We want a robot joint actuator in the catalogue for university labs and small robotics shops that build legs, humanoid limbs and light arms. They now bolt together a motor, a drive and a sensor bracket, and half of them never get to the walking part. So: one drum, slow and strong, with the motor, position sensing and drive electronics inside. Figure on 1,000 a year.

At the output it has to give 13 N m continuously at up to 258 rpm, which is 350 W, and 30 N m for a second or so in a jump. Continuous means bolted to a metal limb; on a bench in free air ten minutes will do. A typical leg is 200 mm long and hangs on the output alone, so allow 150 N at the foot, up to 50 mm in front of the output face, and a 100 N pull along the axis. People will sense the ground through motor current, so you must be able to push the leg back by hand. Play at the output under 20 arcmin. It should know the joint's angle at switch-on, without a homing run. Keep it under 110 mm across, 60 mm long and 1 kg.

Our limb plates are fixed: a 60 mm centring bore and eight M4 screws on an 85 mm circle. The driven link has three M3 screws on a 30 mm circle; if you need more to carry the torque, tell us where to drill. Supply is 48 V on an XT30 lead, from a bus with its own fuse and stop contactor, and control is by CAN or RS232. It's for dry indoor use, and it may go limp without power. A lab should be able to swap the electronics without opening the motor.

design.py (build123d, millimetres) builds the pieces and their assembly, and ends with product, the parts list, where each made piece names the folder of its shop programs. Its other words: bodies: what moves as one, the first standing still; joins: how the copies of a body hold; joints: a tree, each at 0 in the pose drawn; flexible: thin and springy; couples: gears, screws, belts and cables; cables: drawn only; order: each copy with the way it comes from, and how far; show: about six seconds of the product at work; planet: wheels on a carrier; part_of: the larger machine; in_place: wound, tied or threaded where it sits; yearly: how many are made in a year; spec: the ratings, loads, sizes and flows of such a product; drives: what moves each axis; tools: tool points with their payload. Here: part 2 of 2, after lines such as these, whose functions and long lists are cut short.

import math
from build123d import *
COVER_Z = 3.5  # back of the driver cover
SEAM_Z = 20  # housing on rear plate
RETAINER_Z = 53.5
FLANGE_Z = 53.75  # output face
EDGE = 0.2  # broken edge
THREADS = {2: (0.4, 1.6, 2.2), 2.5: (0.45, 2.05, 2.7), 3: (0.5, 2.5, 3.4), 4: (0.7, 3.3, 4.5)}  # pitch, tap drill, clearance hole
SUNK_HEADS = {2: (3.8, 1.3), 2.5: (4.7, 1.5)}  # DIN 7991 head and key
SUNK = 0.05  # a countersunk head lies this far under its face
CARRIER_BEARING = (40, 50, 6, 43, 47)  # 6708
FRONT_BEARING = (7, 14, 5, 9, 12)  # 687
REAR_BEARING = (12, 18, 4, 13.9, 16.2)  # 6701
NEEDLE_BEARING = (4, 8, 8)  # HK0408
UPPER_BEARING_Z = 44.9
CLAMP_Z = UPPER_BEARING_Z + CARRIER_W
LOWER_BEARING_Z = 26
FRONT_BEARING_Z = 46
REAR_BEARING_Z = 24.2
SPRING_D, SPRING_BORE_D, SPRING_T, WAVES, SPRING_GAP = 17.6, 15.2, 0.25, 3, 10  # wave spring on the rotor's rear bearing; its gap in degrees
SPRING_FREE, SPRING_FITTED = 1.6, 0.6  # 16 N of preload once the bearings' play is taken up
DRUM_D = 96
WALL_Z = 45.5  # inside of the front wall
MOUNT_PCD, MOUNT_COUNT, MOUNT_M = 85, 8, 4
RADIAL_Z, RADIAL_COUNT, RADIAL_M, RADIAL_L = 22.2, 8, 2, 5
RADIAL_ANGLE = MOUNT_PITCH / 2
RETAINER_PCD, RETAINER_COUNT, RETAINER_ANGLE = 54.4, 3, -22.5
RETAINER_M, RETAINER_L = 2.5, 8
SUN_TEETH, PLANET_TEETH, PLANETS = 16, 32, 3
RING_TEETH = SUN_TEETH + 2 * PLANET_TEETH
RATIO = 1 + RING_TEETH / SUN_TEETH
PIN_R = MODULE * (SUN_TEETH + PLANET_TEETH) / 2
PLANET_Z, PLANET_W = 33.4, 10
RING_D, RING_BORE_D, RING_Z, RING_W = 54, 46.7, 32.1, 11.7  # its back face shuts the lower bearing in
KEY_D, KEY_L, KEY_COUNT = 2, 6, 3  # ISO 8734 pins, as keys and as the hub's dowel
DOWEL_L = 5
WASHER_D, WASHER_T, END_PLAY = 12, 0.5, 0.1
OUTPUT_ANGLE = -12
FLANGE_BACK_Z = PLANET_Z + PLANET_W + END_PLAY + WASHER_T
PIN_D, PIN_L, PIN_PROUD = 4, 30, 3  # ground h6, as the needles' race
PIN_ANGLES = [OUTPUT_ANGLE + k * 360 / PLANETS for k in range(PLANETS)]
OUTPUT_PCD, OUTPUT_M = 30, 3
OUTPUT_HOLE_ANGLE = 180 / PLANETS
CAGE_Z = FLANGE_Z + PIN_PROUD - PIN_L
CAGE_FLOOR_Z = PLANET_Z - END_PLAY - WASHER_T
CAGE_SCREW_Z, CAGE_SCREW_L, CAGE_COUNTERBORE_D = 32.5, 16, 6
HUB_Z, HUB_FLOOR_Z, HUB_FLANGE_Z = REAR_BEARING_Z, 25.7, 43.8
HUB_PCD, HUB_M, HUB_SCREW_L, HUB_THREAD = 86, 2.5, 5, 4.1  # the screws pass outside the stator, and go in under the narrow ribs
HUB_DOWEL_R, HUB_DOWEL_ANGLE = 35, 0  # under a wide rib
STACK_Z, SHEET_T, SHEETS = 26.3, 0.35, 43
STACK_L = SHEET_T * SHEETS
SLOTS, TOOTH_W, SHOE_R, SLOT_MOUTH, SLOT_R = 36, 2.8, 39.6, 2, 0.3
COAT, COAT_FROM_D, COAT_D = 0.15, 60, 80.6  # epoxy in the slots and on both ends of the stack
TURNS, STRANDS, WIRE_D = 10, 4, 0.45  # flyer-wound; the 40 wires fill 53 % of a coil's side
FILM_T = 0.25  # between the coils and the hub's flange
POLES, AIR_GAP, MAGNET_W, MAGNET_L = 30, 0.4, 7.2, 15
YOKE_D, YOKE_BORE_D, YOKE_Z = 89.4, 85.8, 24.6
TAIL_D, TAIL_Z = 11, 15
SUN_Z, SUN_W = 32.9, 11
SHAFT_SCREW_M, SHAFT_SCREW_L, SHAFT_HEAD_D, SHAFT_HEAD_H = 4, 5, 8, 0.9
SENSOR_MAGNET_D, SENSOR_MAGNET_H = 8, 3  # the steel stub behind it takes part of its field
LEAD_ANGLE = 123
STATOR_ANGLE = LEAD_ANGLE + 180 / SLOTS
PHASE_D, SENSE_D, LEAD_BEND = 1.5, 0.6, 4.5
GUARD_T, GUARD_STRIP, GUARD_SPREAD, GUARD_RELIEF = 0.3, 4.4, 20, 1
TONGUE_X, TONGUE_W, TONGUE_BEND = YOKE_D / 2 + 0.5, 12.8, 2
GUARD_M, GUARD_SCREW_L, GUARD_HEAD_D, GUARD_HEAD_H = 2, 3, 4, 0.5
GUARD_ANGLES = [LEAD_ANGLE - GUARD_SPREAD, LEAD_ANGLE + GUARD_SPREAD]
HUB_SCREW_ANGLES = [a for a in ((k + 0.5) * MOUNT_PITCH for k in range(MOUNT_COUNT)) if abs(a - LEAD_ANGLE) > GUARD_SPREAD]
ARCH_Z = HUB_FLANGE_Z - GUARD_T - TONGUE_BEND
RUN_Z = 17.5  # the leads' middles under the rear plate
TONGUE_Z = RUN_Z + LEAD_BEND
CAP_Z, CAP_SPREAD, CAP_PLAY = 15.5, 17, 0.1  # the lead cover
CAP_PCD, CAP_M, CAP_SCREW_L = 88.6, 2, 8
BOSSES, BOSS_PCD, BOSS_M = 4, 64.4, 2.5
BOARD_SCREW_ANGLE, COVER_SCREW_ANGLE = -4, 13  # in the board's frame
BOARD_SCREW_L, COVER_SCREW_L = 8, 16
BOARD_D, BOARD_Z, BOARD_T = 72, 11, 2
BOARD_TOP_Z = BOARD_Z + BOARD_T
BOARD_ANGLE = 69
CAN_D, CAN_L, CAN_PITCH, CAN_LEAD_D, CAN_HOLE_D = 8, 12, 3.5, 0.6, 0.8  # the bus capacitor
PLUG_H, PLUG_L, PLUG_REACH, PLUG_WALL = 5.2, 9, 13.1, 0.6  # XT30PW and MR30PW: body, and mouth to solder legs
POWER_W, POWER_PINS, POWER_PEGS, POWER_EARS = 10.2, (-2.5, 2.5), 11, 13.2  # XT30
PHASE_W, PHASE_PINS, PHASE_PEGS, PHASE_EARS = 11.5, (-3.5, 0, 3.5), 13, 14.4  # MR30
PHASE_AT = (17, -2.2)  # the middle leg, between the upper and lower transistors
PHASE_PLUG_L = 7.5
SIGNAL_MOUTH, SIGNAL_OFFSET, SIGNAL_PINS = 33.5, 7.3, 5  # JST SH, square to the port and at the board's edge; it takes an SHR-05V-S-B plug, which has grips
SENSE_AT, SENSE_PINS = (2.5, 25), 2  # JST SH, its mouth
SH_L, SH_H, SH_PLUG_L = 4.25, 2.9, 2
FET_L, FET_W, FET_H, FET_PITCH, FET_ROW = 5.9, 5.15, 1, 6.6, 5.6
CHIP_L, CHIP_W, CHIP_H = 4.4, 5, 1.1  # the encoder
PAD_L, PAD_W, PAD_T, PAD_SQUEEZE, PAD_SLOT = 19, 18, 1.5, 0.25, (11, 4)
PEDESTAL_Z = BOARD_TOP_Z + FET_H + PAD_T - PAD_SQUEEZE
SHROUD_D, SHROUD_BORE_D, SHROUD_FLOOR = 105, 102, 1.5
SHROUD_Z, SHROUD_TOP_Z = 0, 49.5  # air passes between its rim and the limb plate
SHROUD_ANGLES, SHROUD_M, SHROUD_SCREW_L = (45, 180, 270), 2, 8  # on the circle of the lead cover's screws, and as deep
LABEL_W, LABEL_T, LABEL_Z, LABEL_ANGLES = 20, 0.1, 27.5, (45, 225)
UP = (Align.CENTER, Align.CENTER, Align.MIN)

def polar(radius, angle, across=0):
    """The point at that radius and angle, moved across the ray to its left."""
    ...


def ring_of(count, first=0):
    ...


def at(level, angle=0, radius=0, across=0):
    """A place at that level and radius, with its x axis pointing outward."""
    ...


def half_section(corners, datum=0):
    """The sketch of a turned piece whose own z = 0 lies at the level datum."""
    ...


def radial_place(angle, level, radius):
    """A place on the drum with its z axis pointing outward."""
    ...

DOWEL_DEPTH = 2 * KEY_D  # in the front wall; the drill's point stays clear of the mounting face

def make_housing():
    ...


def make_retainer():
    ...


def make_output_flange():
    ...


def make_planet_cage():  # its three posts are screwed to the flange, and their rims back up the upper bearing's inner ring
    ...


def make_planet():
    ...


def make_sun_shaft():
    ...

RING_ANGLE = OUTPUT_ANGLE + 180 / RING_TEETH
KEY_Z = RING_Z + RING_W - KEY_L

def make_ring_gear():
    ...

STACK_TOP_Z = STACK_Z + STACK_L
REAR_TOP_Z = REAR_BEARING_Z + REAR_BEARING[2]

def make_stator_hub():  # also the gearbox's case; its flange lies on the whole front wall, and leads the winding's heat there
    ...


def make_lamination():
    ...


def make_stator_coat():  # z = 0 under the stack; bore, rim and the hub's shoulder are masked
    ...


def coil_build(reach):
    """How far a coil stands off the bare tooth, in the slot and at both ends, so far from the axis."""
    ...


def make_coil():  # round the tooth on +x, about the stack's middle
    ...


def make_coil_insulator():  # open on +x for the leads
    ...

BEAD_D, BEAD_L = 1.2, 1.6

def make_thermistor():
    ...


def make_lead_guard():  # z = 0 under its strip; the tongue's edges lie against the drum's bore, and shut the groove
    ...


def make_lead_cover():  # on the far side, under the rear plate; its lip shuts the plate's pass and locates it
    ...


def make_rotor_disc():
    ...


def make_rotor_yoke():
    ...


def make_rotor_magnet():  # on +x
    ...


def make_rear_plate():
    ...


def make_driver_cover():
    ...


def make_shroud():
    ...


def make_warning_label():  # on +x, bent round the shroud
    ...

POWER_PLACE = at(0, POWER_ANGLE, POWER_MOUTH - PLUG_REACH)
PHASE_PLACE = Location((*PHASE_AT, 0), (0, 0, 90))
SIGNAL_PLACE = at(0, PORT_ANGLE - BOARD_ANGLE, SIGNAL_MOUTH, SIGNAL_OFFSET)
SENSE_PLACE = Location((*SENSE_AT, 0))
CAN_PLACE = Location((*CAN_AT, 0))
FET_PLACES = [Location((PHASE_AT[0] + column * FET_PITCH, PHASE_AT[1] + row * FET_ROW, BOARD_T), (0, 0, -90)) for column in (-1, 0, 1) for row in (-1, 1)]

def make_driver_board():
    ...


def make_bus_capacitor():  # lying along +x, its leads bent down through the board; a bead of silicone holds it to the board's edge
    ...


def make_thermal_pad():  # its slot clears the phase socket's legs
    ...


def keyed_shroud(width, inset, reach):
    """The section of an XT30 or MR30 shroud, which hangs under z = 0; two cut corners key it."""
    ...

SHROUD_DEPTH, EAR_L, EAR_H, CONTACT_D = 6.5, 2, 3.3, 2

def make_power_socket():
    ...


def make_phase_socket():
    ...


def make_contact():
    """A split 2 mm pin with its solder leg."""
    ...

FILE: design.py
def make_phase_plug():  # in the socket's frame
    with BuildPart() as plug:
        extrude(keyed_shroud(PHASE_W, 0, PLUG_REACH), PHASE_PLUG_L, dir=(1, 0, 0))
        extrude(keyed_shroud(PHASE_W, PLUG_WALL + 0.03, PLUG_REACH), SHROUD_DEPTH - 0.5, dir=(-1, 0, 0))
        with Locations([Location((0, y, -PLUG_H / 2), (0, -90, 0)) for y in PHASE_PINS]):
            Hole(CONTACT_D / 2, PLUG_REACH)
    return plug.part


SH_DEPTH, SH_WALL = 3, 0.5


def sh_socket(pins):
    """A JST SH side-entry socket, 1 mm pitch; the origin is the middle of its mouth, on the board."""
    with BuildPart() as socket:
        Box(SH_L, pins + 2, SH_H, align=(Align.MAX, Align.CENTER, Align.MAX))
        with Locations((0, 0, -SH_H / 2)):
            Box(SH_DEPTH, pins + 1, SH_H - 2 * SH_WALL, align=(Align.MAX, Align.CENTER, Align.CENTER), mode=Mode.SUBTRACT)
    return socket.part


def make_signal_socket():
    return sh_socket(SIGNAL_PINS)


def make_thermistor_socket():
    return sh_socket(SENSE_PINS)


def make_thermistor_plug():  # in the socket's frame
    with BuildPart() as plug:
        with Locations((0, 0, -SH_H / 2)):
            Box(SH_PLUG_L, SENSE_PINS + 2, SH_H - 0.1, align=(Align.MIN, Align.CENTER, Align.CENTER))
            Box(SH_DEPTH, SENSE_PINS + 1, SH_H - 2 * SH_WALL, align=(Align.MAX, Align.CENTER, Align.CENTER))
    return plug.part


def make_transistor():
    with BuildPart() as transistor:
        Box(FET_L, FET_W, FET_H, align=UP)
    return transistor.part


def make_encoder_chip():
    with BuildPart() as chip:
        Box(CHIP_L, CHIP_W, CHIP_H, align=UP)
        with GridLocations(0, 0.65, 1, 7):
            Box(CHIP_L + 2, 0.25, 0.2, align=UP)
    return chip.part


def make_encoder_magnet():
    with BuildPart() as magnet:
        Cylinder(SENSOR_MAGNET_D / 2, SENSOR_MAGNET_H, align=UP)
        chamfer(edges().filter_by(GeomType.CIRCLE), EDGE)
    return magnet.part


def inner_ring(bore, outside, width, ring, lip):
    with BuildPart() as part:
        revolve(half_section([(bore, 0, 1.5 * EDGE), (ring, 0), (ring, width), (bore, width, 1.5 * EDGE)]), Axis.Z)
    return part.part


def outer_ring(bore, outside, width, ring, lip):
    """With its balls and seals, which lie a little under the faces."""
    with BuildPart() as part:
        revolve(half_section([(lip, 0), (outside, 0, 1.5 * EDGE), (outside, width, 1.5 * EDGE), (lip, width), (lip, width - EDGE), (ring + 0.1, width - EDGE), (ring + 0.1, EDGE), (lip, EDGE)]), Axis.Z)
    return part.part


def make_carrier_bearing_inner():
    return inner_ring(*CARRIER_BEARING)


def make_carrier_bearing_outer():
    return outer_ring(*CARRIER_BEARING)


def make_front_bearing_inner():
    return inner_ring(*FRONT_BEARING)


def make_front_bearing_outer():
    return outer_ring(*FRONT_BEARING)


def make_rear_bearing_inner():
    return inner_ring(*REAR_BEARING)


def make_rear_bearing_outer():
    return outer_ring(*REAR_BEARING)


def make_wave_spring():  # as fitted, squeezed between the rear bearing's outer ring and the hub's lip
    steps, swing = 8 * WAVES, (SPRING_FITTED - SPRING_T) / 2
    with BuildPart() as spring:
        for angle in (SPRING_GAP / 2 + k * (360 - SPRING_GAP) / steps for k in range(steps + 1)):
            with BuildSketch(Plane.XZ.rotated((0, 0, angle))):
                with Locations(((SPRING_D + SPRING_BORE_D) / 4, SPRING_FITTED / 2 - swing * math.cos(math.radians(WAVES * angle)))):
                    Rectangle((SPRING_D - SPRING_BORE_D) / 2, SPRING_T)
        loft()
    return spring.part


NEEDLE_D, NEEDLES, CUP_WALL = 1.5, 8, 0.5


def make_needle_cup():
    bore, outside, width = NEEDLE_BEARING
    with BuildPart() as cup:
        Cylinder(outside / 2, width)
        fillet(edges().filter_by(GeomType.CIRCLE), 0.8 * CUP_WALL)
        Cylinder(outside / 2 - CUP_WALL, width - 2 * CUP_WALL, mode=Mode.SUBTRACT)
        Hole(bore / 2 + 0.2 * NEEDLE_D)
    return cup.part


def make_needles():
    middle, room = (NEEDLE_BEARING[0] + NEEDLE_D) / 2, NEEDLE_BEARING[2] - 2 * CUP_WALL
    with BuildPart() as needles:
        Cylinder(middle + 0.25 * NEEDLE_D, room - 0.2)
        Hole(middle - 0.2 * NEEDLE_D)
        with PolarLocations(middle, NEEDLES):
            Cylinder(NEEDLE_D / 2 - 0.01, room - 1.2)
    return needles.part


def make_thrust_washer():
    with BuildPart() as washer:
        Cylinder(WASHER_D / 2, WASHER_T, align=UP)
        Hole(PIN_D / 2 + 0.05)
    return washer.part


def dowel(d, length):
    """A hardened dowel: the lead is on z = 0, the struck end is rounded."""
    with BuildPart() as pin:
        revolve(half_section([(0, 0), (0.92 * d, 0), (d, 0.16 * d), (d, length), (0, length)]), Axis.Z)
        fillet(edges().filter_by(GeomType.CIRCLE).sort_by(Axis.Z)[-1], 0.12 * d)
    return pin.part


def make_planet_pin():
    return dowel(PIN_D, PIN_L)


def make_dowel():
    return dowel(KEY_D, KEY_L)


def make_hub_dowel():
    return dowel(KEY_D, DOWEL_L)


def screw(m, length, head, key, socket):
    """A screw whose head has the given (diameter, z) corners, top first, and a hexagon socket."""
    with BuildPart() as part:
        revolve(half_section([(0, head[0][1]), *head, (m, -length, m / 10), (0, -length)]), Axis.Z)
        with BuildSketch(Plane.XY.offset(head[0][1])):
            RegularPolygon(key / 2, 6, major_radius=False)
        extrude(amount=-socket, mode=Mode.SUBTRACT)
    return part.part


def head_depth(m):
    return (SUNK_HEADS[m][0] - m) / 2


def sunk_screw(m, length):
    return screw(m, length, [(SUNK_HEADS[m][0], 0), (m, -head_depth(m))], SUNK_HEADS[m][1], 0.4 * m)


def pan_screw(m, length):
    return screw(m, length, [(2 * m, 0.8 * m, 0.3 * m), (2 * m, 0), (m, 0)], 0.8 * m, 0.5 * m)


def make_retainer_screw():
    return sunk_screw(RETAINER_M, RETAINER_L)


def make_radial_screw():
    return sunk_screw(RADIAL_M, RADIAL_L)


def make_hub_screw():
    return sunk_screw(HUB_M, HUB_SCREW_L)


def make_cover_screw():
    return sunk_screw(BOSS_M, COVER_SCREW_L)


def make_board_screw():
    return pan_screw(BOSS_M, BOARD_SCREW_L)


def make_lead_cover_screw():
    return sunk_screw(CAP_M, CAP_SCREW_L)


def make_guard_screw():
    return screw(GUARD_M, GUARD_SCREW_L, [(GUARD_HEAD_D, GUARD_HEAD_H, EDGE), (GUARD_HEAD_D, 0), (GUARD_M, 0)], 1.3, 0.8)


def make_cage_screw():
    return screw(OUTPUT_M, CAGE_SCREW_L, [(5.5, 3, 0.25), (5.5, 0), (OUTPUT_M, 0)], 2.5, 1.6)


def make_shroud_screw():
    return screw(SHROUD_M, SHROUD_SCREW_L, [(3.8, 2, 0.2), (3.8, 0), (SHROUD_M, 0)], 1.5, 1)


def make_shaft_screw():
    return screw(SHAFT_SCREW_M, SHAFT_SCREW_L, [(SHAFT_HEAD_D, SHAFT_HEAD_H, EDGE), (SHAFT_HEAD_D, 0), (SHAFT_SCREW_M, 0)], 2, 1.5)


BOARD_PLACE = at(BOARD_Z, BOARD_ANGLE)
FLIP = Rot(180, 0, 0)
PLANET_PLACES = [at(PLANET_Z, a, PIN_R) * Rot(0, 0, 180 / PLANET_TEETH - (a - OUTPUT_ANGLE) * RING_TEETH / PLANET_TEETH) for a in PIN_ANGLES]
BEAD_R = 33  # bedded in varnish on the head of a coil, between two leads
BEAD_PLACE = at(STACK_TOP_Z + coil_build(BEAD_R), STATOR_ANGLE, BEAD_R) * Rot(0, -180 / SLOTS, 0)
GUARD_Z = HUB_FLANGE_Z - GUARD_T

if __name__ == "__main__":
    lamination, coil, magnet, planet, contact = make_lamination(), make_coil(), make_rotor_magnet(), make_planet(), make_contact()
    carrier_inner, carrier_outer = make_carrier_bearing_inner(), make_carrier_bearing_outer()
    assembly = Compound(children=[
        at(SEAM_Z) * make_housing(),  # Housing-1
        at(CLAMP_Z, RETAINER_ANGLE) * make_retainer(),  # Retainer-1
        *[at(RETAINER_Z - SUNK, a, RETAINER_PCD / 2) * make_retainer_screw() for a in ring_of(RETAINER_COUNT, RETAINER_ANGLE)],  # Retainer screw
        at(FLANGE_BACK_Z, OUTPUT_ANGLE) * make_output_flange(),  # Output flange-1
        *[at(CAGE_Z, a, PIN_R) * make_planet_pin() for a in PIN_ANGLES],  # Planet pin
        at(CAGE_Z, OUTPUT_ANGLE) * make_planet_cage(),  # Planet cage-1
        *[at(CAGE_SCREW_Z, a + OUTPUT_HOLE_ANGLE, OUTPUT_PCD / 2) * FLIP * make_cage_screw() for a in PIN_ANGLES],  # Cage screw
        *[at(z) * carrier_inner for z in (UPPER_BEARING_Z, LOWER_BEARING_Z)],  # Carrier bearing inner
        *[at(z) * carrier_outer for z in (UPPER_BEARING_Z, LOWER_BEARING_Z)],  # Carrier bearing outer
        *[place * planet for place in PLANET_PLACES],  # Planet
        *[at(PLANET_Z + PLANET_W / 2, a, PIN_R) * make_needle_cup() for a in PIN_ANGLES],  # Needle cup
        *[at(PLANET_Z + PLANET_W / 2, a, PIN_R) * make_needles() for a in PIN_ANGLES],  # Needles
        *[at(z, a, PIN_R) * make_thrust_washer() for z in (FLANGE_BACK_Z - WASHER_T, CAGE_FLOOR_Z) for a in PIN_ANGLES],  # Thrust washer
        at(HUB_Z) * make_stator_hub(),  # Stator hub-1
        at(RING_Z, RING_ANGLE) * make_ring_gear(),  # Ring gear-1
        *[at(KEY_Z, a, RING_D / 2) * make_dowel() for a in ring_of(KEY_COUNT, RING_ANGLE)],  # Ring key
        at(WALL_Z + DOWEL_DEPTH, HUB_DOWEL_ANGLE, HUB_DOWEL_R) * FLIP * make_hub_dowel(),  # Hub dowel-1
        *[at(HUB_FLANGE_Z + SUNK, a, HUB_PCD / 2) * FLIP * make_hub_screw() for a in HUB_SCREW_ANGLES],  # Hub screw
        at(HUB_FLANGE_Z - FILM_T, LEAD_ANGLE) * make_coil_insulator(),  # Coil insulator-1
        *[at(STACK_Z + k * SHEET_T, STATOR_ANGLE) * lamination for k in range(SHEETS)],  # Lamination
        at(STACK_Z, STATOR_ANGLE) * make_stator_coat(),  # Stator coat-1
        *[at(STACK_Z + STACK_L / 2, a) * coil for a in ring_of(SLOTS, STATOR_ANGLE)],  # Coil
        BEAD_PLACE * make_thermistor(),  # Thermistor-1
        at(GUARD_Z, LEAD_ANGLE) * make_lead_guard(),  # Lead guard-1
        *[at(GUARD_Z, a, HUB_PCD / 2) * FLIP * make_guard_screw() for a in GUARD_ANGLES],  # Guard screw
        at(TAIL_Z, OUTPUT_ANGLE) * make_rotor_disc(),  # Rotor disc-1
        at(YOKE_Z) * make_rotor_yoke(),  # Rotor yoke-1
        *[at(STACK_Z, a) * magnet for a in ring_of(POLES, OUTPUT_ANGLE)],  # Rotor magnet
        at(SUN_Z, OUTPUT_ANGLE) * make_sun_shaft(),  # Sun shaft-1
        at(FRONT_BEARING_Z + FRONT_BEARING[2]) * make_shaft_screw(),  # Shaft screw-1
        at(TAIL_Z) * make_encoder_magnet(),  # Encoder magnet-1
        at(FRONT_BEARING_Z) * make_front_bearing_inner(),  # Front bearing inner-1
        at(FRONT_BEARING_Z) * make_front_bearing_outer(),  # Front bearing outer-1
        at(REAR_BEARING_Z) * make_rear_bearing_inner(),  # Rear bearing inner-1
        at(REAR_BEARING_Z) * make_rear_bearing_outer(),  # Rear bearing outer-1
        at(REAR_TOP_Z) * make_wave_spring(),  # Wave spring-1
        at(BOARD_TOP_Z) * make_rear_plate(),  # Rear plate-1
        *[radial_place(a, RADIAL_Z, DRUM_D / 2 - SUNK) * make_radial_screw() for a in ring_of(RADIAL_COUNT, RADIAL_ANGLE)],  # Radial screw
        at(CAP_Z, LEAD_ANGLE) * make_lead_cover(),  # Lead cover-1
        *[at(CAP_Z + SUNK, LEAD_ANGLE + a, CAP_PCD / 2) * FLIP * make_lead_cover_screw() for a in (-CAP_SPREAD, CAP_SPREAD)],  # Lead cover screw
        BOARD_PLACE * make_driver_board(),  # Driver board-1
        *[at(BOARD_Z, a, BOSS_PCD / 2) * FLIP * make_board_screw() for a in ring_of(BOSSES, BOARD_ANGLE + BOARD_SCREW_ANGLE)],  # Board screw
        *[BOARD_PLACE * place * make_transistor() for place in FET_PLACES],  # Transistor
        BOARD_PLACE * Pos(*PHASE_AT, PEDESTAL_Z - PAD_T - BOARD_Z) * make_thermal_pad(),  # Thermal pad-1
        BOARD_PLACE * Pos(0, 0, BOARD_T) * make_encoder_chip(),  # Encoder chip-1
        BOARD_PLACE * CAN_PLACE * make_bus_capacitor(),  # Bus capacitor-1
        BOARD_PLACE * POWER_PLACE * make_power_socket(),  # Power socket-1
        *[BOARD_PLACE * POWER_PLACE * Pos(0, y) * contact for y in POWER_PINS],  # Power contact
        BOARD_PLACE * PHASE_PLACE * make_phase_socket(),  # Phase socket-1
        *[BOARD_PLACE * PHASE_PLACE * Pos(0, y) * contact for y in PHASE_PINS],  # Phase contact
        BOARD_PLACE * PHASE_PLACE * make_phase_plug(),  # Phase plug-1
        BOARD_PLACE * SIGNAL_PLACE * make_signal_socket(),  # Signal socket-1
        BOARD_PLACE * SENSE_PLACE * make_thermistor_socket(),  # Thermistor socket-1
        BOARD_PLACE * SENSE_PLACE * make_thermistor_plug(),  # Thermistor plug-1
        at(COVER_Z) * make_driver_cover(),  # Driver cover-1
        *[at(COVER_Z + SUNK, a, BOSS_PCD / 2) * FLIP * make_cover_screw() for a in ring_of(BOSSES, BOARD_ANGLE + COVER_SCREW_ANGLE)],  # Cover screw
        at(SHROUD_Z) * make_shroud(),  # Shroud-1
        *[at(CAP_Z, a, CAP_PCD / 2) * FLIP * make_shroud_screw() for a in SHROUD_ANGLES],  # Shroud screw
        *[at(LABEL_Z, a) * make_warning_label() for a in LABEL_ANGLES],  # Warning label
    ])


def copies(name, count, first=1):
    return [f"{name}-{k}" for k in range(first, first + count)]


def cable(d, finish, way):
    return {"d": d, "finish": finish, "through": [["frame", [round(v, 3) for v in p], [round(v, 4) for v in t]] for p, t in way]}


def lead(d, finish, start, across, drop, plug):
    """A lead from the stator, over the guard, down the groove behind its tongue and in under the rear plate, then down to its plug."""
    up, wall = Vector(0, 0, 1), Vector(*polar(TONGUE_X + GUARD_T + d / 2, LEAD_ANGLE, across))
    drop, plug = ((BOARD_PLACE * Pos(*p)).position for p in (drop, plug))
    drop, span = Vector(drop.X, drop.Y), wall - Vector(start.X, start.Y)
    out, inward, onward = span.normalized(), (drop - wall).normalized(), (Vector(plug.X, plug.Y) - drop).normalized()

    def bend(centre, spoke, heading, angles, radius=LEAD_BEND):
        turns = [(math.cos(math.radians(a)), math.sin(math.radians(a))) for a in angles]
        return [(centre + (spoke * c + heading * s) * radius, heading * c - spoke * s) for c, s in turns]

    arch = max(3 * d, 1.5 * TONGUE_BEND)
    run, rise = span.length - arch, start.Z - ARCH_Z
    tangent = math.degrees(math.atan2(rise, run) + math.acos(arch / math.hypot(run, rise)))
    way = bend(wall - out * arch + up * ARCH_Z, -out, up, (tangent, 110, 145, 180), arch)
    way += bend(wall + inward * LEAD_BEND + up * TONGUE_Z, -inward, -up, (0, 45, 90))
    way += bend(drop - inward * LEAD_BEND + up * (RUN_Z - LEAD_BEND), up, inward, (0, 45, 90))
    way += bend(drop + onward * LEAD_BEND + up * (plug.Z + LEAD_BEND), -onward, -up, (45, 90))
    return cable(d, finish, [(start, way[0][1]), *way, (plug, onward)])


# The winding has no splice to its leads: the three phases leave neighbouring slots, and run on in PTFE shrink sleeves to the plug
PHASE_EXIT_R, PHASE_LANES, SENSE_LANES = 33, (-2.4, -0.8, 0.8), (2.6, 3.3)  # the lanes lie across the groove
PHASE_END = PHASE_AT[1] + PLUG_REACH + PHASE_PLUG_L
PHASE_DROP = PHASE_END + LEAD_BEND + 1
SENSE_END = SENSE_AT[0] + SH_PLUG_L
PHASE_LEADS = [lead(PHASE_D, colour, at(STACK_TOP_Z + coil_build(PHASE_EXIT_R), LEAD_ANGLE + slot * 360 / SLOTS, PHASE_EXIT_R).position, across,
                    (PHASE_AT[0] - y, PHASE_DROP, 0), (PHASE_AT[0] - y, PHASE_END, -PLUG_H / 2))
               for colour, slot, across, y in zip(("red plastic", "yellow plastic", "blue plastic"), (-1, 0, 1), PHASE_LANES, PHASE_PINS)]
SENSE_LEADS = [lead(SENSE_D, "white plastic", (BEAD_PLACE * Pos(BEAD_L / 2, side * SENSE_D / 2, BEAD_D / 2)).position, across, (x, SENSE_AT[1] + side / 2, 0), (SENSE_END, SENSE_AT[1] + side / 2, -SH_H / 2))
               for side, across, x in zip((-1, 1), SENSE_LANES, (11.9, 11.6))]

# A phase is one hank of wires, wound on two neighbouring teeth in opposite senses and carried on to its next pair
# Each has its own lane on the coils' rear heads, 2.4 or more from the hub, and is laced and varnished down
PAIR_PITCH, PHASE_STARTS, HANK_D, HANK_LANES = 6, (-3, -1, 1), 1.2, (32, 33.6, 35.2)  # in teeth, and radii


def link(first, last, lane):
    """A run of the winding from one coil's rear head to another's."""
    points = [at(STACK_Z - coil_build(lane) - HANK_D / 2 * (first < tooth < last), STATOR_ANGLE + tooth * 360 / SLOTS, lane).position for tooth in range(first, last + 1)]
    headings = [(after - before).normalized() for before, after in zip(points[:1] + points, points[1:] + points[-1:])]
    return cable(HANK_D, "copper", zip(points, headings))


CROSSOVERS = [link(first + 1, first + PAIR_PITCH, lane) for start, lane in zip(PHASE_STARTS, HANK_LANES) for first in range(start, start + SLOTS - PAIR_PITCH, PAIR_PITCH)]
# The last coils meet in the star point: two flat laps, soldered and sleeved, where the inner lane is free
STAR = [link(one + 1 - PAIR_PITCH, two + 1 - PAIR_PITCH, HANK_LANES[0]) for one, two in zip(PHASE_STARTS, PHASE_STARTS[1:])]


def male(m, start, length):
    return [{"male": True, "d": m, "pitch": THREADS[m][0], "from": [0, 0, -start], "to": [0, 0, -length]}]


def sunk(m, length, finish):
    return {"bought": f"countersunk socket screw M{m} x {length}, DIN 7991, 10.9", "material": "steel", "finish": finish, "threads": male(m, head_depth(m), length)}


def rings(name, sold_as, grams):
    return {f"{name} {ring}": {"bought": sold_as, "material": "bearing steel", "finish": "ground steel", "grams": g} for ring, g in zip(("inner", "outer"), grams)}


def pin(d, length, standard):
    return {"bought": f"hardened dowel pin {d} x {length}, steel, {standard}", "material": "hardened steel, 60 HRC", "finish": "ground steel"}


def put(names, way, travel):
    return {"put": names if isinstance(names, list) else [names], "from": list(way), "travel": travel}


FRONT, REAR, AXIS = (0, 0, 1), (0, 0, -1), [0, 0, 1]
BLACK = "black anodised"
POWER_SOCKET, PHASE_SOCKET = "XT30PW-M power connector, 30 A peak", "MR30PW-M three-pole connector, 30 A peak"
NEEDLE_UNIT = "drawn cup needle bearing HK0408, 4 x 8 x 8"
ON_BOARD = [*copies("Transistor", 6), "Encoder chip-1", "Bus capacitor-1", "Signal socket-1", "Thermistor socket-1", *copies("Power contact", 2), *copies("Phase contact", 3)]

product = {
    "name": "Pancake robot joint actuator, 48 V, 350 W, 6:1",
    "yearly": 1000,
    "part_of": "robot limb",
    "pieces": {
        "Housing": {"folder": "housing", "material": "aluminium 6061-T6", "finish": BLACK},
        "Retainer": {"folder": "retainer", "material": "aluminium 6061-T6", "finish": BLACK},
        "Output flange": {"folder": "output_flange", "material": "aluminium 6061-T6", "finish": "anodised aluminium"},
        "Planet cage": {"folder": "planet_cage", "material": "aluminium 7075-T6", "finish": "aluminium"},
        "Planet": {"folder": "planet", "material": "case-hardening steel 16MnCr5", "finish": "steel"},
        "Sun shaft": {"folder": "sun_shaft", "material": "case-hardening steel 16MnCr5", "finish": "steel"},
        "Ring gear": {"folder": "ring_gear", "material": "alloy steel 42CrMo4", "finish": "steel"},
        "Stator hub": {"folder": "stator_hub", "material": "aluminium 6061-T6", "finish": "aluminium"},
        "Lamination": {"folder": "lamination", "material": "electrical steel M270-35A", "finish": "steel"},
        "Coil insulator": {"folder": "coil_insulator", "material": "PET", "finish": "white plastic"},  # self-adhesive motor film, class B
        "Lead guard": {"folder": "lead_guard", "material": "stainless steel 304", "finish": "stainless steel"},
        "Lead cover": {"folder": "lead_cover", "material": "aluminium 6061-T6", "finish": BLACK},
        "Rotor disc": {"folder": "rotor_disc", "material": "aluminium 7075-T6", "finish": "aluminium"},
        "Rotor yoke": {"folder": "rotor_yoke", "material": "structural steel S355", "finish": "blackened steel"},
        "Rear plate": {"folder": "rear_plate", "material": "aluminium 6061-T6", "finish": BLACK},
        "Driver board": {"folder": "driver_board", "material": "FR4", "finish": "#3a382e plastic"},
        "Thermal pad": {"folder": "thermal_pad", "material": "silicone", "finish": "grey rubber"},  # a ceramic-filled gap pad, 3 W/m K
        "Driver cover": {"folder": "driver_cover", "material": "aluminium 6061-T6", "finish": BLACK},
        "Shroud": {"folder": "shroud", "material": "nylon", "finish": "black plastic"},  # PA12, laser-sintered
        "Coil": {"bought": f"enamelled copper wire {WIRE_D} mm, grade 2, class 200, {STRANDS} in hand, {TURNS} turns a tooth", "material": "copper", "finish": "copper", "grams": 2.35},
        # The powder is bought, and fused onto the bonded stack before it is wound
        "Stator coat": {"bought": f"insulating epoxy resin coating powder, class F, {COAT} thick", "material": "epoxy resin", "finish": "#2f7d4f paint", "grams": 3.2},
        "Rotor magnet": {"bought": f"neodymium arc magnet N42SH, {MAGNET_L} x {MAGNET_W} x 2", "material": "neodymium", "finish": "nickel", "grams": 1.6},
        "Encoder magnet": {"bought": f"neodymium disc magnet N42SH, {SENSOR_MAGNET_D} x {SENSOR_MAGNET_H}, magnetised across", "material": "neodymium", "finish": "nickel", "grams": 1.1},
        "Thermistor": {"bought": "glass bead NTC thermistor 10 k", "material": "glass", "finish": "black plastic"},
        **rings("Carrier bearing", "ball bearing 6708-2RS C3, 40 x 50 x 6", (8, 14)),
        **rings("Front bearing", "ball bearing 687-ZZ, 7 x 14 x 5", (0.9, 2)),
        **rings("Rear bearing", "ball bearing 6701-2RS C3, 12 x 18 x 4", (1.1, 2)),
        "Wave spring": {"bought": f"gap-type wave spring {SPRING_D} x {SPRING_BORE_D} x {SPRING_T}, {WAVES} waves, {SPRING_FREE} high when free", "material": "spring steel", "finish": "oiled spring steel", "flexible": True},
        "Needle cup": {"bought": NEEDLE_UNIT, "material": "case-hardened sheet steel", "finish": "bright steel", "grams": 0.88},
        "Needles": {"bought": NEEDLE_UNIT, "material": "bearing steel 100Cr6 needles in a steel cage", "finish": "bright steel", "grams": 0.72},
        "Thrust washer": {"bought": "hardened thrust washer 4 x 12 x 0.5", "material": "hardened steel, 58 HRC", "finish": "ground steel"},
        "Planet pin": pin(PIN_D, PIN_L, "h6"),
        "Ring key": pin(KEY_D, KEY_L, "ISO 8734 m6"),
        "Hub dowel": pin(KEY_D, DOWEL_L, "ISO 8734 m6"),
        # Every screw goes in with medium thread locker
        "Retainer screw": sunk(RETAINER_M, RETAINER_L, "blackened steel"),
        "Radial screw": sunk(RADIAL_M, RADIAL_L, "blackened steel"),
        "Hub screw": sunk(HUB_M, HUB_SCREW_L, "blackened steel"),
        "Cover screw": sunk(BOSS_M, COVER_SCREW_L, "blackened steel"),
        "Lead cover screw": sunk(CAP_M, CAP_SCREW_L, "blackened steel"),
        "Cage screw": {"bought": f"ISO4762 M{OUTPUT_M}x{CAGE_SCREW_L}"},
        "Shroud screw": {"bought": f"ISO4762 M{SHROUD_M}x{SHROUD_SCREW_L}"},
        "Board screw": {"bought": f"ISO7045 M{BOSS_M}x{BOARD_SCREW_L}"},
        "Guard screw": {"bought": f"ultra-low head socket screw M{GUARD_M} x {GUARD_SCREW_L}", "material": "steel", "finish": "steel", "threads": male(GUARD_M, 0, GUARD_SCREW_L)},
        "Shaft screw": {"bought": f"ultra-low head socket screw M{SHAFT_SCREW_M} x {SHAFT_SCREW_L}", "material": "steel", "finish": "steel", "threads": male(SHAFT_SCREW_M, 0, SHAFT_SCREW_L)},
        "Transistor": {"bought": "MOSFET BSC040N10NS5, 100 V, 4 milliohm", "material": "epoxy", "finish": "black plastic", "grams": 0.1},
        "Encoder chip": {"bought": "magnetic encoder chip AS5047D, 14 bit", "material": "epoxy", "finish": "black plastic", "grams": 0.06},
        "Bus capacitor": {"bought": f"radial solid polymer electrolytic capacitor 15 uF 100 V, 125 C, 1.8 A ripple, {CAN_D} x {CAN_L}", "material": "aluminium", "finish": "black plastic", "grams": 1},
        "Power socket": {"bought": POWER_SOCKET, "material": "nylon", "finish": "#c8801e plastic", "grams": 0.5},
        "Power contact": {"bought": POWER_SOCKET, "material": "brass", "finish": "gold", "grams": 0.4},
        "Phase socket": {"bought": PHASE_SOCKET, "material": "nylon", "finish": "#c8801e plastic", "grams": 0.6},
        "Phase contact": {"bought": PHASE_SOCKET, "material": "brass", "finish": "gold", "grams": 0.4},
        "Phase plug": {"bought": "MR30-FB three-pole plug, 30 A peak", "material": "nylon", "finish": "#c8801e plastic", "grams": 1.6},
        "Signal socket": {"bought": "JST SH side-entry socket, 5 pins", "material": "nylon", "finish": "black plastic", "grams": 0.1},
        "Thermistor socket": {"bought": "JST SH side-entry socket, 2 pins", "material": "nylon", "finish": "white plastic", "grams": 0.06},
        "Thermistor plug": {"bought": "JST SH plug, 2 pins", "material": "nylon", "finish": "white plastic", "grams": 0.04},
        "Warning label": {"bought": f"self-adhesive hot-surface label, ISO 7010 W017, {LABEL_W} x {LABEL_W}", "material": "PET", "finish": "yellow plastic"},
    },
    "bodies": {
        "frame": ["Housing-1"],
        # Needles and thrust washers are free on their pins, and are listed with the carrier that takes them round
        "output": ["Output flange-1", "Planet cage-1", "Front bearing outer-1", *copies("Planet pin", PLANETS), *copies("Cage screw", PLANETS), *copies("Carrier bearing inner", 2),
                   *copies("Needles", PLANETS), *copies("Thrust washer", 2 * PLANETS)],
        "rotor": ["Rotor disc-1", "Rotor yoke-1", "Sun shaft-1", "Shaft screw-1", "Encoder magnet-1", "Front bearing inner-1", "Rear bearing inner-1", *copies("Rotor magnet", POLES)],
        **{f"planet {k}": [f"Planet-{k}", f"Needle cup-{k}"] for k in range(1, PLANETS + 1)},
    },
    "joins": [
        *[[name, "Output flange-1", "press"] for name in copies("Planet pin", PLANETS)],
        *[[f"Needle cup-{k}", f"Planet-{k}", "press"] for k in range(1, PLANETS + 1)],
        ["Hub dowel-1", "Housing-1", "press"],
        ["Rear bearing inner-1", "Rotor disc-1", "press"],
        # Retaining compound for 150 C: a grade that can be pressed apart on the bearings, a strong one on ring gear, keys and sun
        *[[name, "Output flange-1", "glue"] for name in ("Carrier bearing inner-1", "Front bearing outer-1")],
        ["Carrier bearing outer-1", "Housing-1", "glue"],
        *[[name, "Stator hub-1", "glue"] for name in ("Carrier bearing outer-2", "Ring gear-1", *copies("Ring key", KEY_COUNT))],
        ["Sun shaft-1", "Rotor disc-1", "glue"],
        # Epoxy, and the winding's varnish
        *[[name, "Stator hub-1", "glue"] for name in copies("Lamination", SHEETS)],
        *[[f"Lamination-{k}", f"Lamination-{k + 1}", "glue"] for k in range(1, SHEETS)],
        ["Stator coat-1", "Lamination-1", "glue"],
        *[[name, "Stator coat-1", "glue"] for name in copies("Coil", SLOTS)],
        ["Thermistor-1", "Coil-1", "glue"],
        *[[name, "Rotor yoke-1", "glue"] for name in ("Rotor disc-1", *copies("Rotor magnet", POLES))],
        ["Encoder magnet-1", "Rotor disc-1", "glue"],
        ["Coil insulator-1", "Stator hub-1", "glue"],
        *[[name, "Driver board-1", "solder"] for name in ON_BOARD],
        *[[f"{name} plug-1", f"{name} socket-1", "press"] for name in ("Phase", "Thermistor")],  # held by their sprung contacts, and pulled out by hand
        ["Thermal pad-1", "Rear plate-1", "glue"],  # by its own tacky face, until the board squeezes it
        *[[name, "Shroud-1", "glue"] for name in copies("Warning label", len(LABEL_ANGLES))],
    ],
    "joints": [
        {"name": "output", "type": "hinge", "on": "frame", "moves": "output", "at": [0, 0, FLANGE_Z], "axis": AXIS},
        {"name": "rotor", "type": "hinge", "on": "frame", "moves": "rotor", "at": [0, 0, REAR_BEARING_Z], "axis": AXIS},
        *[{"name": f"planet {k}", "type": "hinge", "on": "output", "moves": f"planet {k}", "at": [*polar(PIN_R, a), PLANET_Z + PLANET_W / 2], "axis": AXIS} for k, a in enumerate(PIN_ANGLES, 1)],
    ],

    "couples": [
        *[{"follows": f"planet {k}", "drive": "output", "ratio": -RING_TEETH / PLANET_TEETH, "between": [f"Planet-{k}", "Ring gear-1"], "planet": True} for k in range(1, PLANETS + 1)],
        {"follows": "rotor", "drive": "output", "ratio": RATIO, "between": ["Sun shaft-1", "Planet-1"], "planet": True},
    ],
    # Phase currents are rms. Warm, through a 95 % gear, 8 A give the rated 13 N m and 20 A give 31 N m; 1548 rpm take 24.3 of the 27.7 V that a phase can have.
    # A phase has 0.14 ohm, and the rated torque makes 36 W in copper at 100 C. The rating is continuous with the face bolted to a metal limb
    # (both together 0.9 W/K to the air, with the shroud on: case 94 C, winding 114 C), and good for about 13 minutes in free air with the shroud on, 15 without. An I2t limit allows the peak for 2 s; the thermistor cuts back at 120 C.
    "drives": [{"joint": "output", "by": ["Coil-1", "Rotor magnet-1"], "rated": 13, "peak": 30, "speed": 1548, "brake": False}],
    "tools": [{"on": "Output flange-1", "at": [0, 0, FLANGE_Z], "payload_kg": 6.6}],
    # Rails on the board: 48 V to the bridge; 12 V, 0.1 A from the step-down converter to the gate driver; 3.3 V, 0.08 A from the regulator to the logic.
    # Braking feeds the robot's bus. Above 56 V, as when the contactor is open, the driver burns that power in the winding instead, and above 60 V it opens
    # the bridge; the motor alone makes 39 V at rated speed. The surge diode clamps under 88 V, and every part on the bus is rated for 100 V.
    # Motor: six 100 V MOSFETs and three 2 milliohm 3 W shunts, through the 30 A MR30 plug, 20 A rms and 28 A crest at the peak; twelve coils a phase, in star.
    # Thermistor: two AWG 30 leads and the two-pin plug to an analogue input. Encoder: on the board, on SPI. CAN and RS232: the five-pin socket. No brake, no fan.
    "cables": PHASE_LEADS + SENSE_LEADS + CROSSOVERS + STAR,
    "order": [
        {"put": ["Housing-1"]},
        put("Hub dowel-1", REAR, 30),
        {"group": "stator", "steps": [
            {"put": ["Lamination-1"]},
            *[put(name, FRONT, 5) for name in copies("Lamination", SHEETS - 1, 2)],
            {"put": ["Stator coat-1"], "in_place": "poured"},
            *[{"put": [name], "in_place": "wound"} for name in copies("Coil", SLOTS)],
            put("Thermistor-1", FRONT, 5)]},
        # Built on the bench, where the leads are laid over the guard and the winding is tested at 500 V; it comes out again as one, after its screws
        {"group": "gear case", "steps": [
            {"put": ["Stator hub-1"]},
            put(["Carrier bearing inner-2", "Carrier bearing outer-2"], FRONT, 25),
            put("Ring gear-1", FRONT, 15),  # it slips in, and is turned until the keys drop
            put(copies("Ring key", KEY_COUNT), FRONT, 10),
            put("Coil insulator-1", REAR, 25),
            put("@stator", REAR, 25),
            put("Lead guard-1", REAR, 25),
            put(copies("Guard screw", 2), REAR, 25)]},
        put("@gear case", REAR, 30),
        put(copies("Hub screw", len(HUB_SCREW_ANGLES)), REAR, 35),
        # Needles, washers and all teeth are packed with 3 g of lithium EP grease, NLGI 2, for life; the hub's floor and the bearings' seals keep it in
        *[{"group": f"planet {k}", "steps": [{"put": [f"Planet-{k}"]}, put([f"Needle cup-{k}", f"Needles-{k}"], FRONT, 12)]} for k in range(1, PLANETS + 1)],
        {"group": "carrier", "steps": [
            {"put": ["Output flange-1"]},
            put(copies("Planet pin", PLANETS), FRONT, 30),
            put(["Carrier bearing inner-1", "Carrier bearing outer-1"], REAR, 30),
            put(["Front bearing inner-1", "Front bearing outer-1"], FRONT, 15),
            put(copies("Thrust washer", PLANETS), REAR, 30),
            *[put(f"@planet {k}", REAR, 30) for k in range(1, PLANETS + 1)],
            put(copies("Thrust washer", PLANETS, PLANETS + 1), REAR, 20),
            put("Planet cage-1", REAR, 30),
            put(copies("Cage screw", PLANETS), REAR, 35)]},
        put("@carrier", FRONT, 30),
        put("Retainer-1", FRONT, 10),
        put(copies("Retainer screw", RETAINER_COUNT), FRONT, 15),
        put("Wave spring-1", REAR, 15),
        {"group": "rotor", "steps": [
            {"put": ["Rotor disc-1"]},
            put(["Rear bearing inner-1", "Rear bearing outer-1"], FRONT, 15),
            put("Sun shaft-1", FRONT, 20),
            put("Rotor yoke-1", REAR, 30),
            put(copies("Rotor magnet", POLES), FRONT, 30),
            put("Encoder magnet-1", REAR, 5)]},
        # Against the magnets' pull the rotor is lowered on a ram, screwed to the disc's three threads; a 7 mm mandrel in the sun's thread
        # runs ahead through the front bearing, and is turned to mesh the teeth. The ram draws it out again
        put("@rotor", REAR, 35),
        put("Shaft screw-1", FRONT, 15),
        put("Rear plate-1", REAR, 15),  # the leads hang outside its rim meanwhile, and are then bent in, in plain view
        *[put(name, (*polar(1, a), 0), 10) for name, a in zip(copies("Radial screw", RADIAL_COUNT), ring_of(RADIAL_COUNT, RADIAL_ANGLE))],
        put("Lead cover-1", REAR, 10),
        put(copies("Lead cover screw", 2), REAR, 15),
        put("Thermal pad-1", REAR, 10),
        # The surface-mounted parts are placed and reflowed with the board's other parts
        {"group": "driver", "steps": [
            {"put": ["Driver board-1"]},
            put([*copies("Transistor", 6), "Encoder chip-1"], FRONT, 5),
            put(["Signal socket-1", "Thermistor socket-1"], REAR, 5),
            put("Bus capacitor-1", FRONT, 10),
            put(["Power socket-1", *copies("Power contact", 2)], REAR, 10),
            put(["Phase socket-1", *copies("Phase contact", 3)], REAR, 10)]},
        put("@driver", REAR, 15),
        put(copies("Board screw", BOSSES), REAR, 15),
        put("Phase plug-1", (*polar(1, BOARD_ANGLE + 90), 0), 30),
        put("Thermistor plug-1", (*polar(1, BOARD_ANGLE), 0), 30),
        put("Driver cover-1", REAR, 20),
        put(copies("Cover screw", BOSSES), REAR, 20),
        {"group": "shroud", "steps": [
            {"put": ["Shroud-1"]},
            *[put(name, (*polar(1, a), 0), 10) for name, a in zip(copies("Warning label", len(LABEL_ANGLES)), LABEL_ANGLES)]]},
        put("@shroud", REAR, 55),
        put(copies("Shroud screw", len(SHROUD_ANGLES)), REAR, 25),
    ],
    "show": [{"move": {"output": 90}, "seconds": 1.2}, {"move": {"output": -90}, "seconds": 1.6}, {"move": {"output": 360}, "seconds": 2, "steady": True}, {"move": {"output": 0}, "seconds": 1.4}],
    # The 350 W are at the flange, and the supply gives about 415 W for them
    "spec": {"size": [SHROUD_D, SHROUD_D, FLANGE_Z + PIN_PROUD - SHROUD_Z], "grams": 946, "volts": 48, "watts": 350,
             "mates": [["Housing-1", f"PCD {MOUNT_PCD}"], ["Output flange-1", f"PCD {OUTPUT_PCD}"]],
             "loads": [{"joint": "output", "newton_metres": 30}]},
}
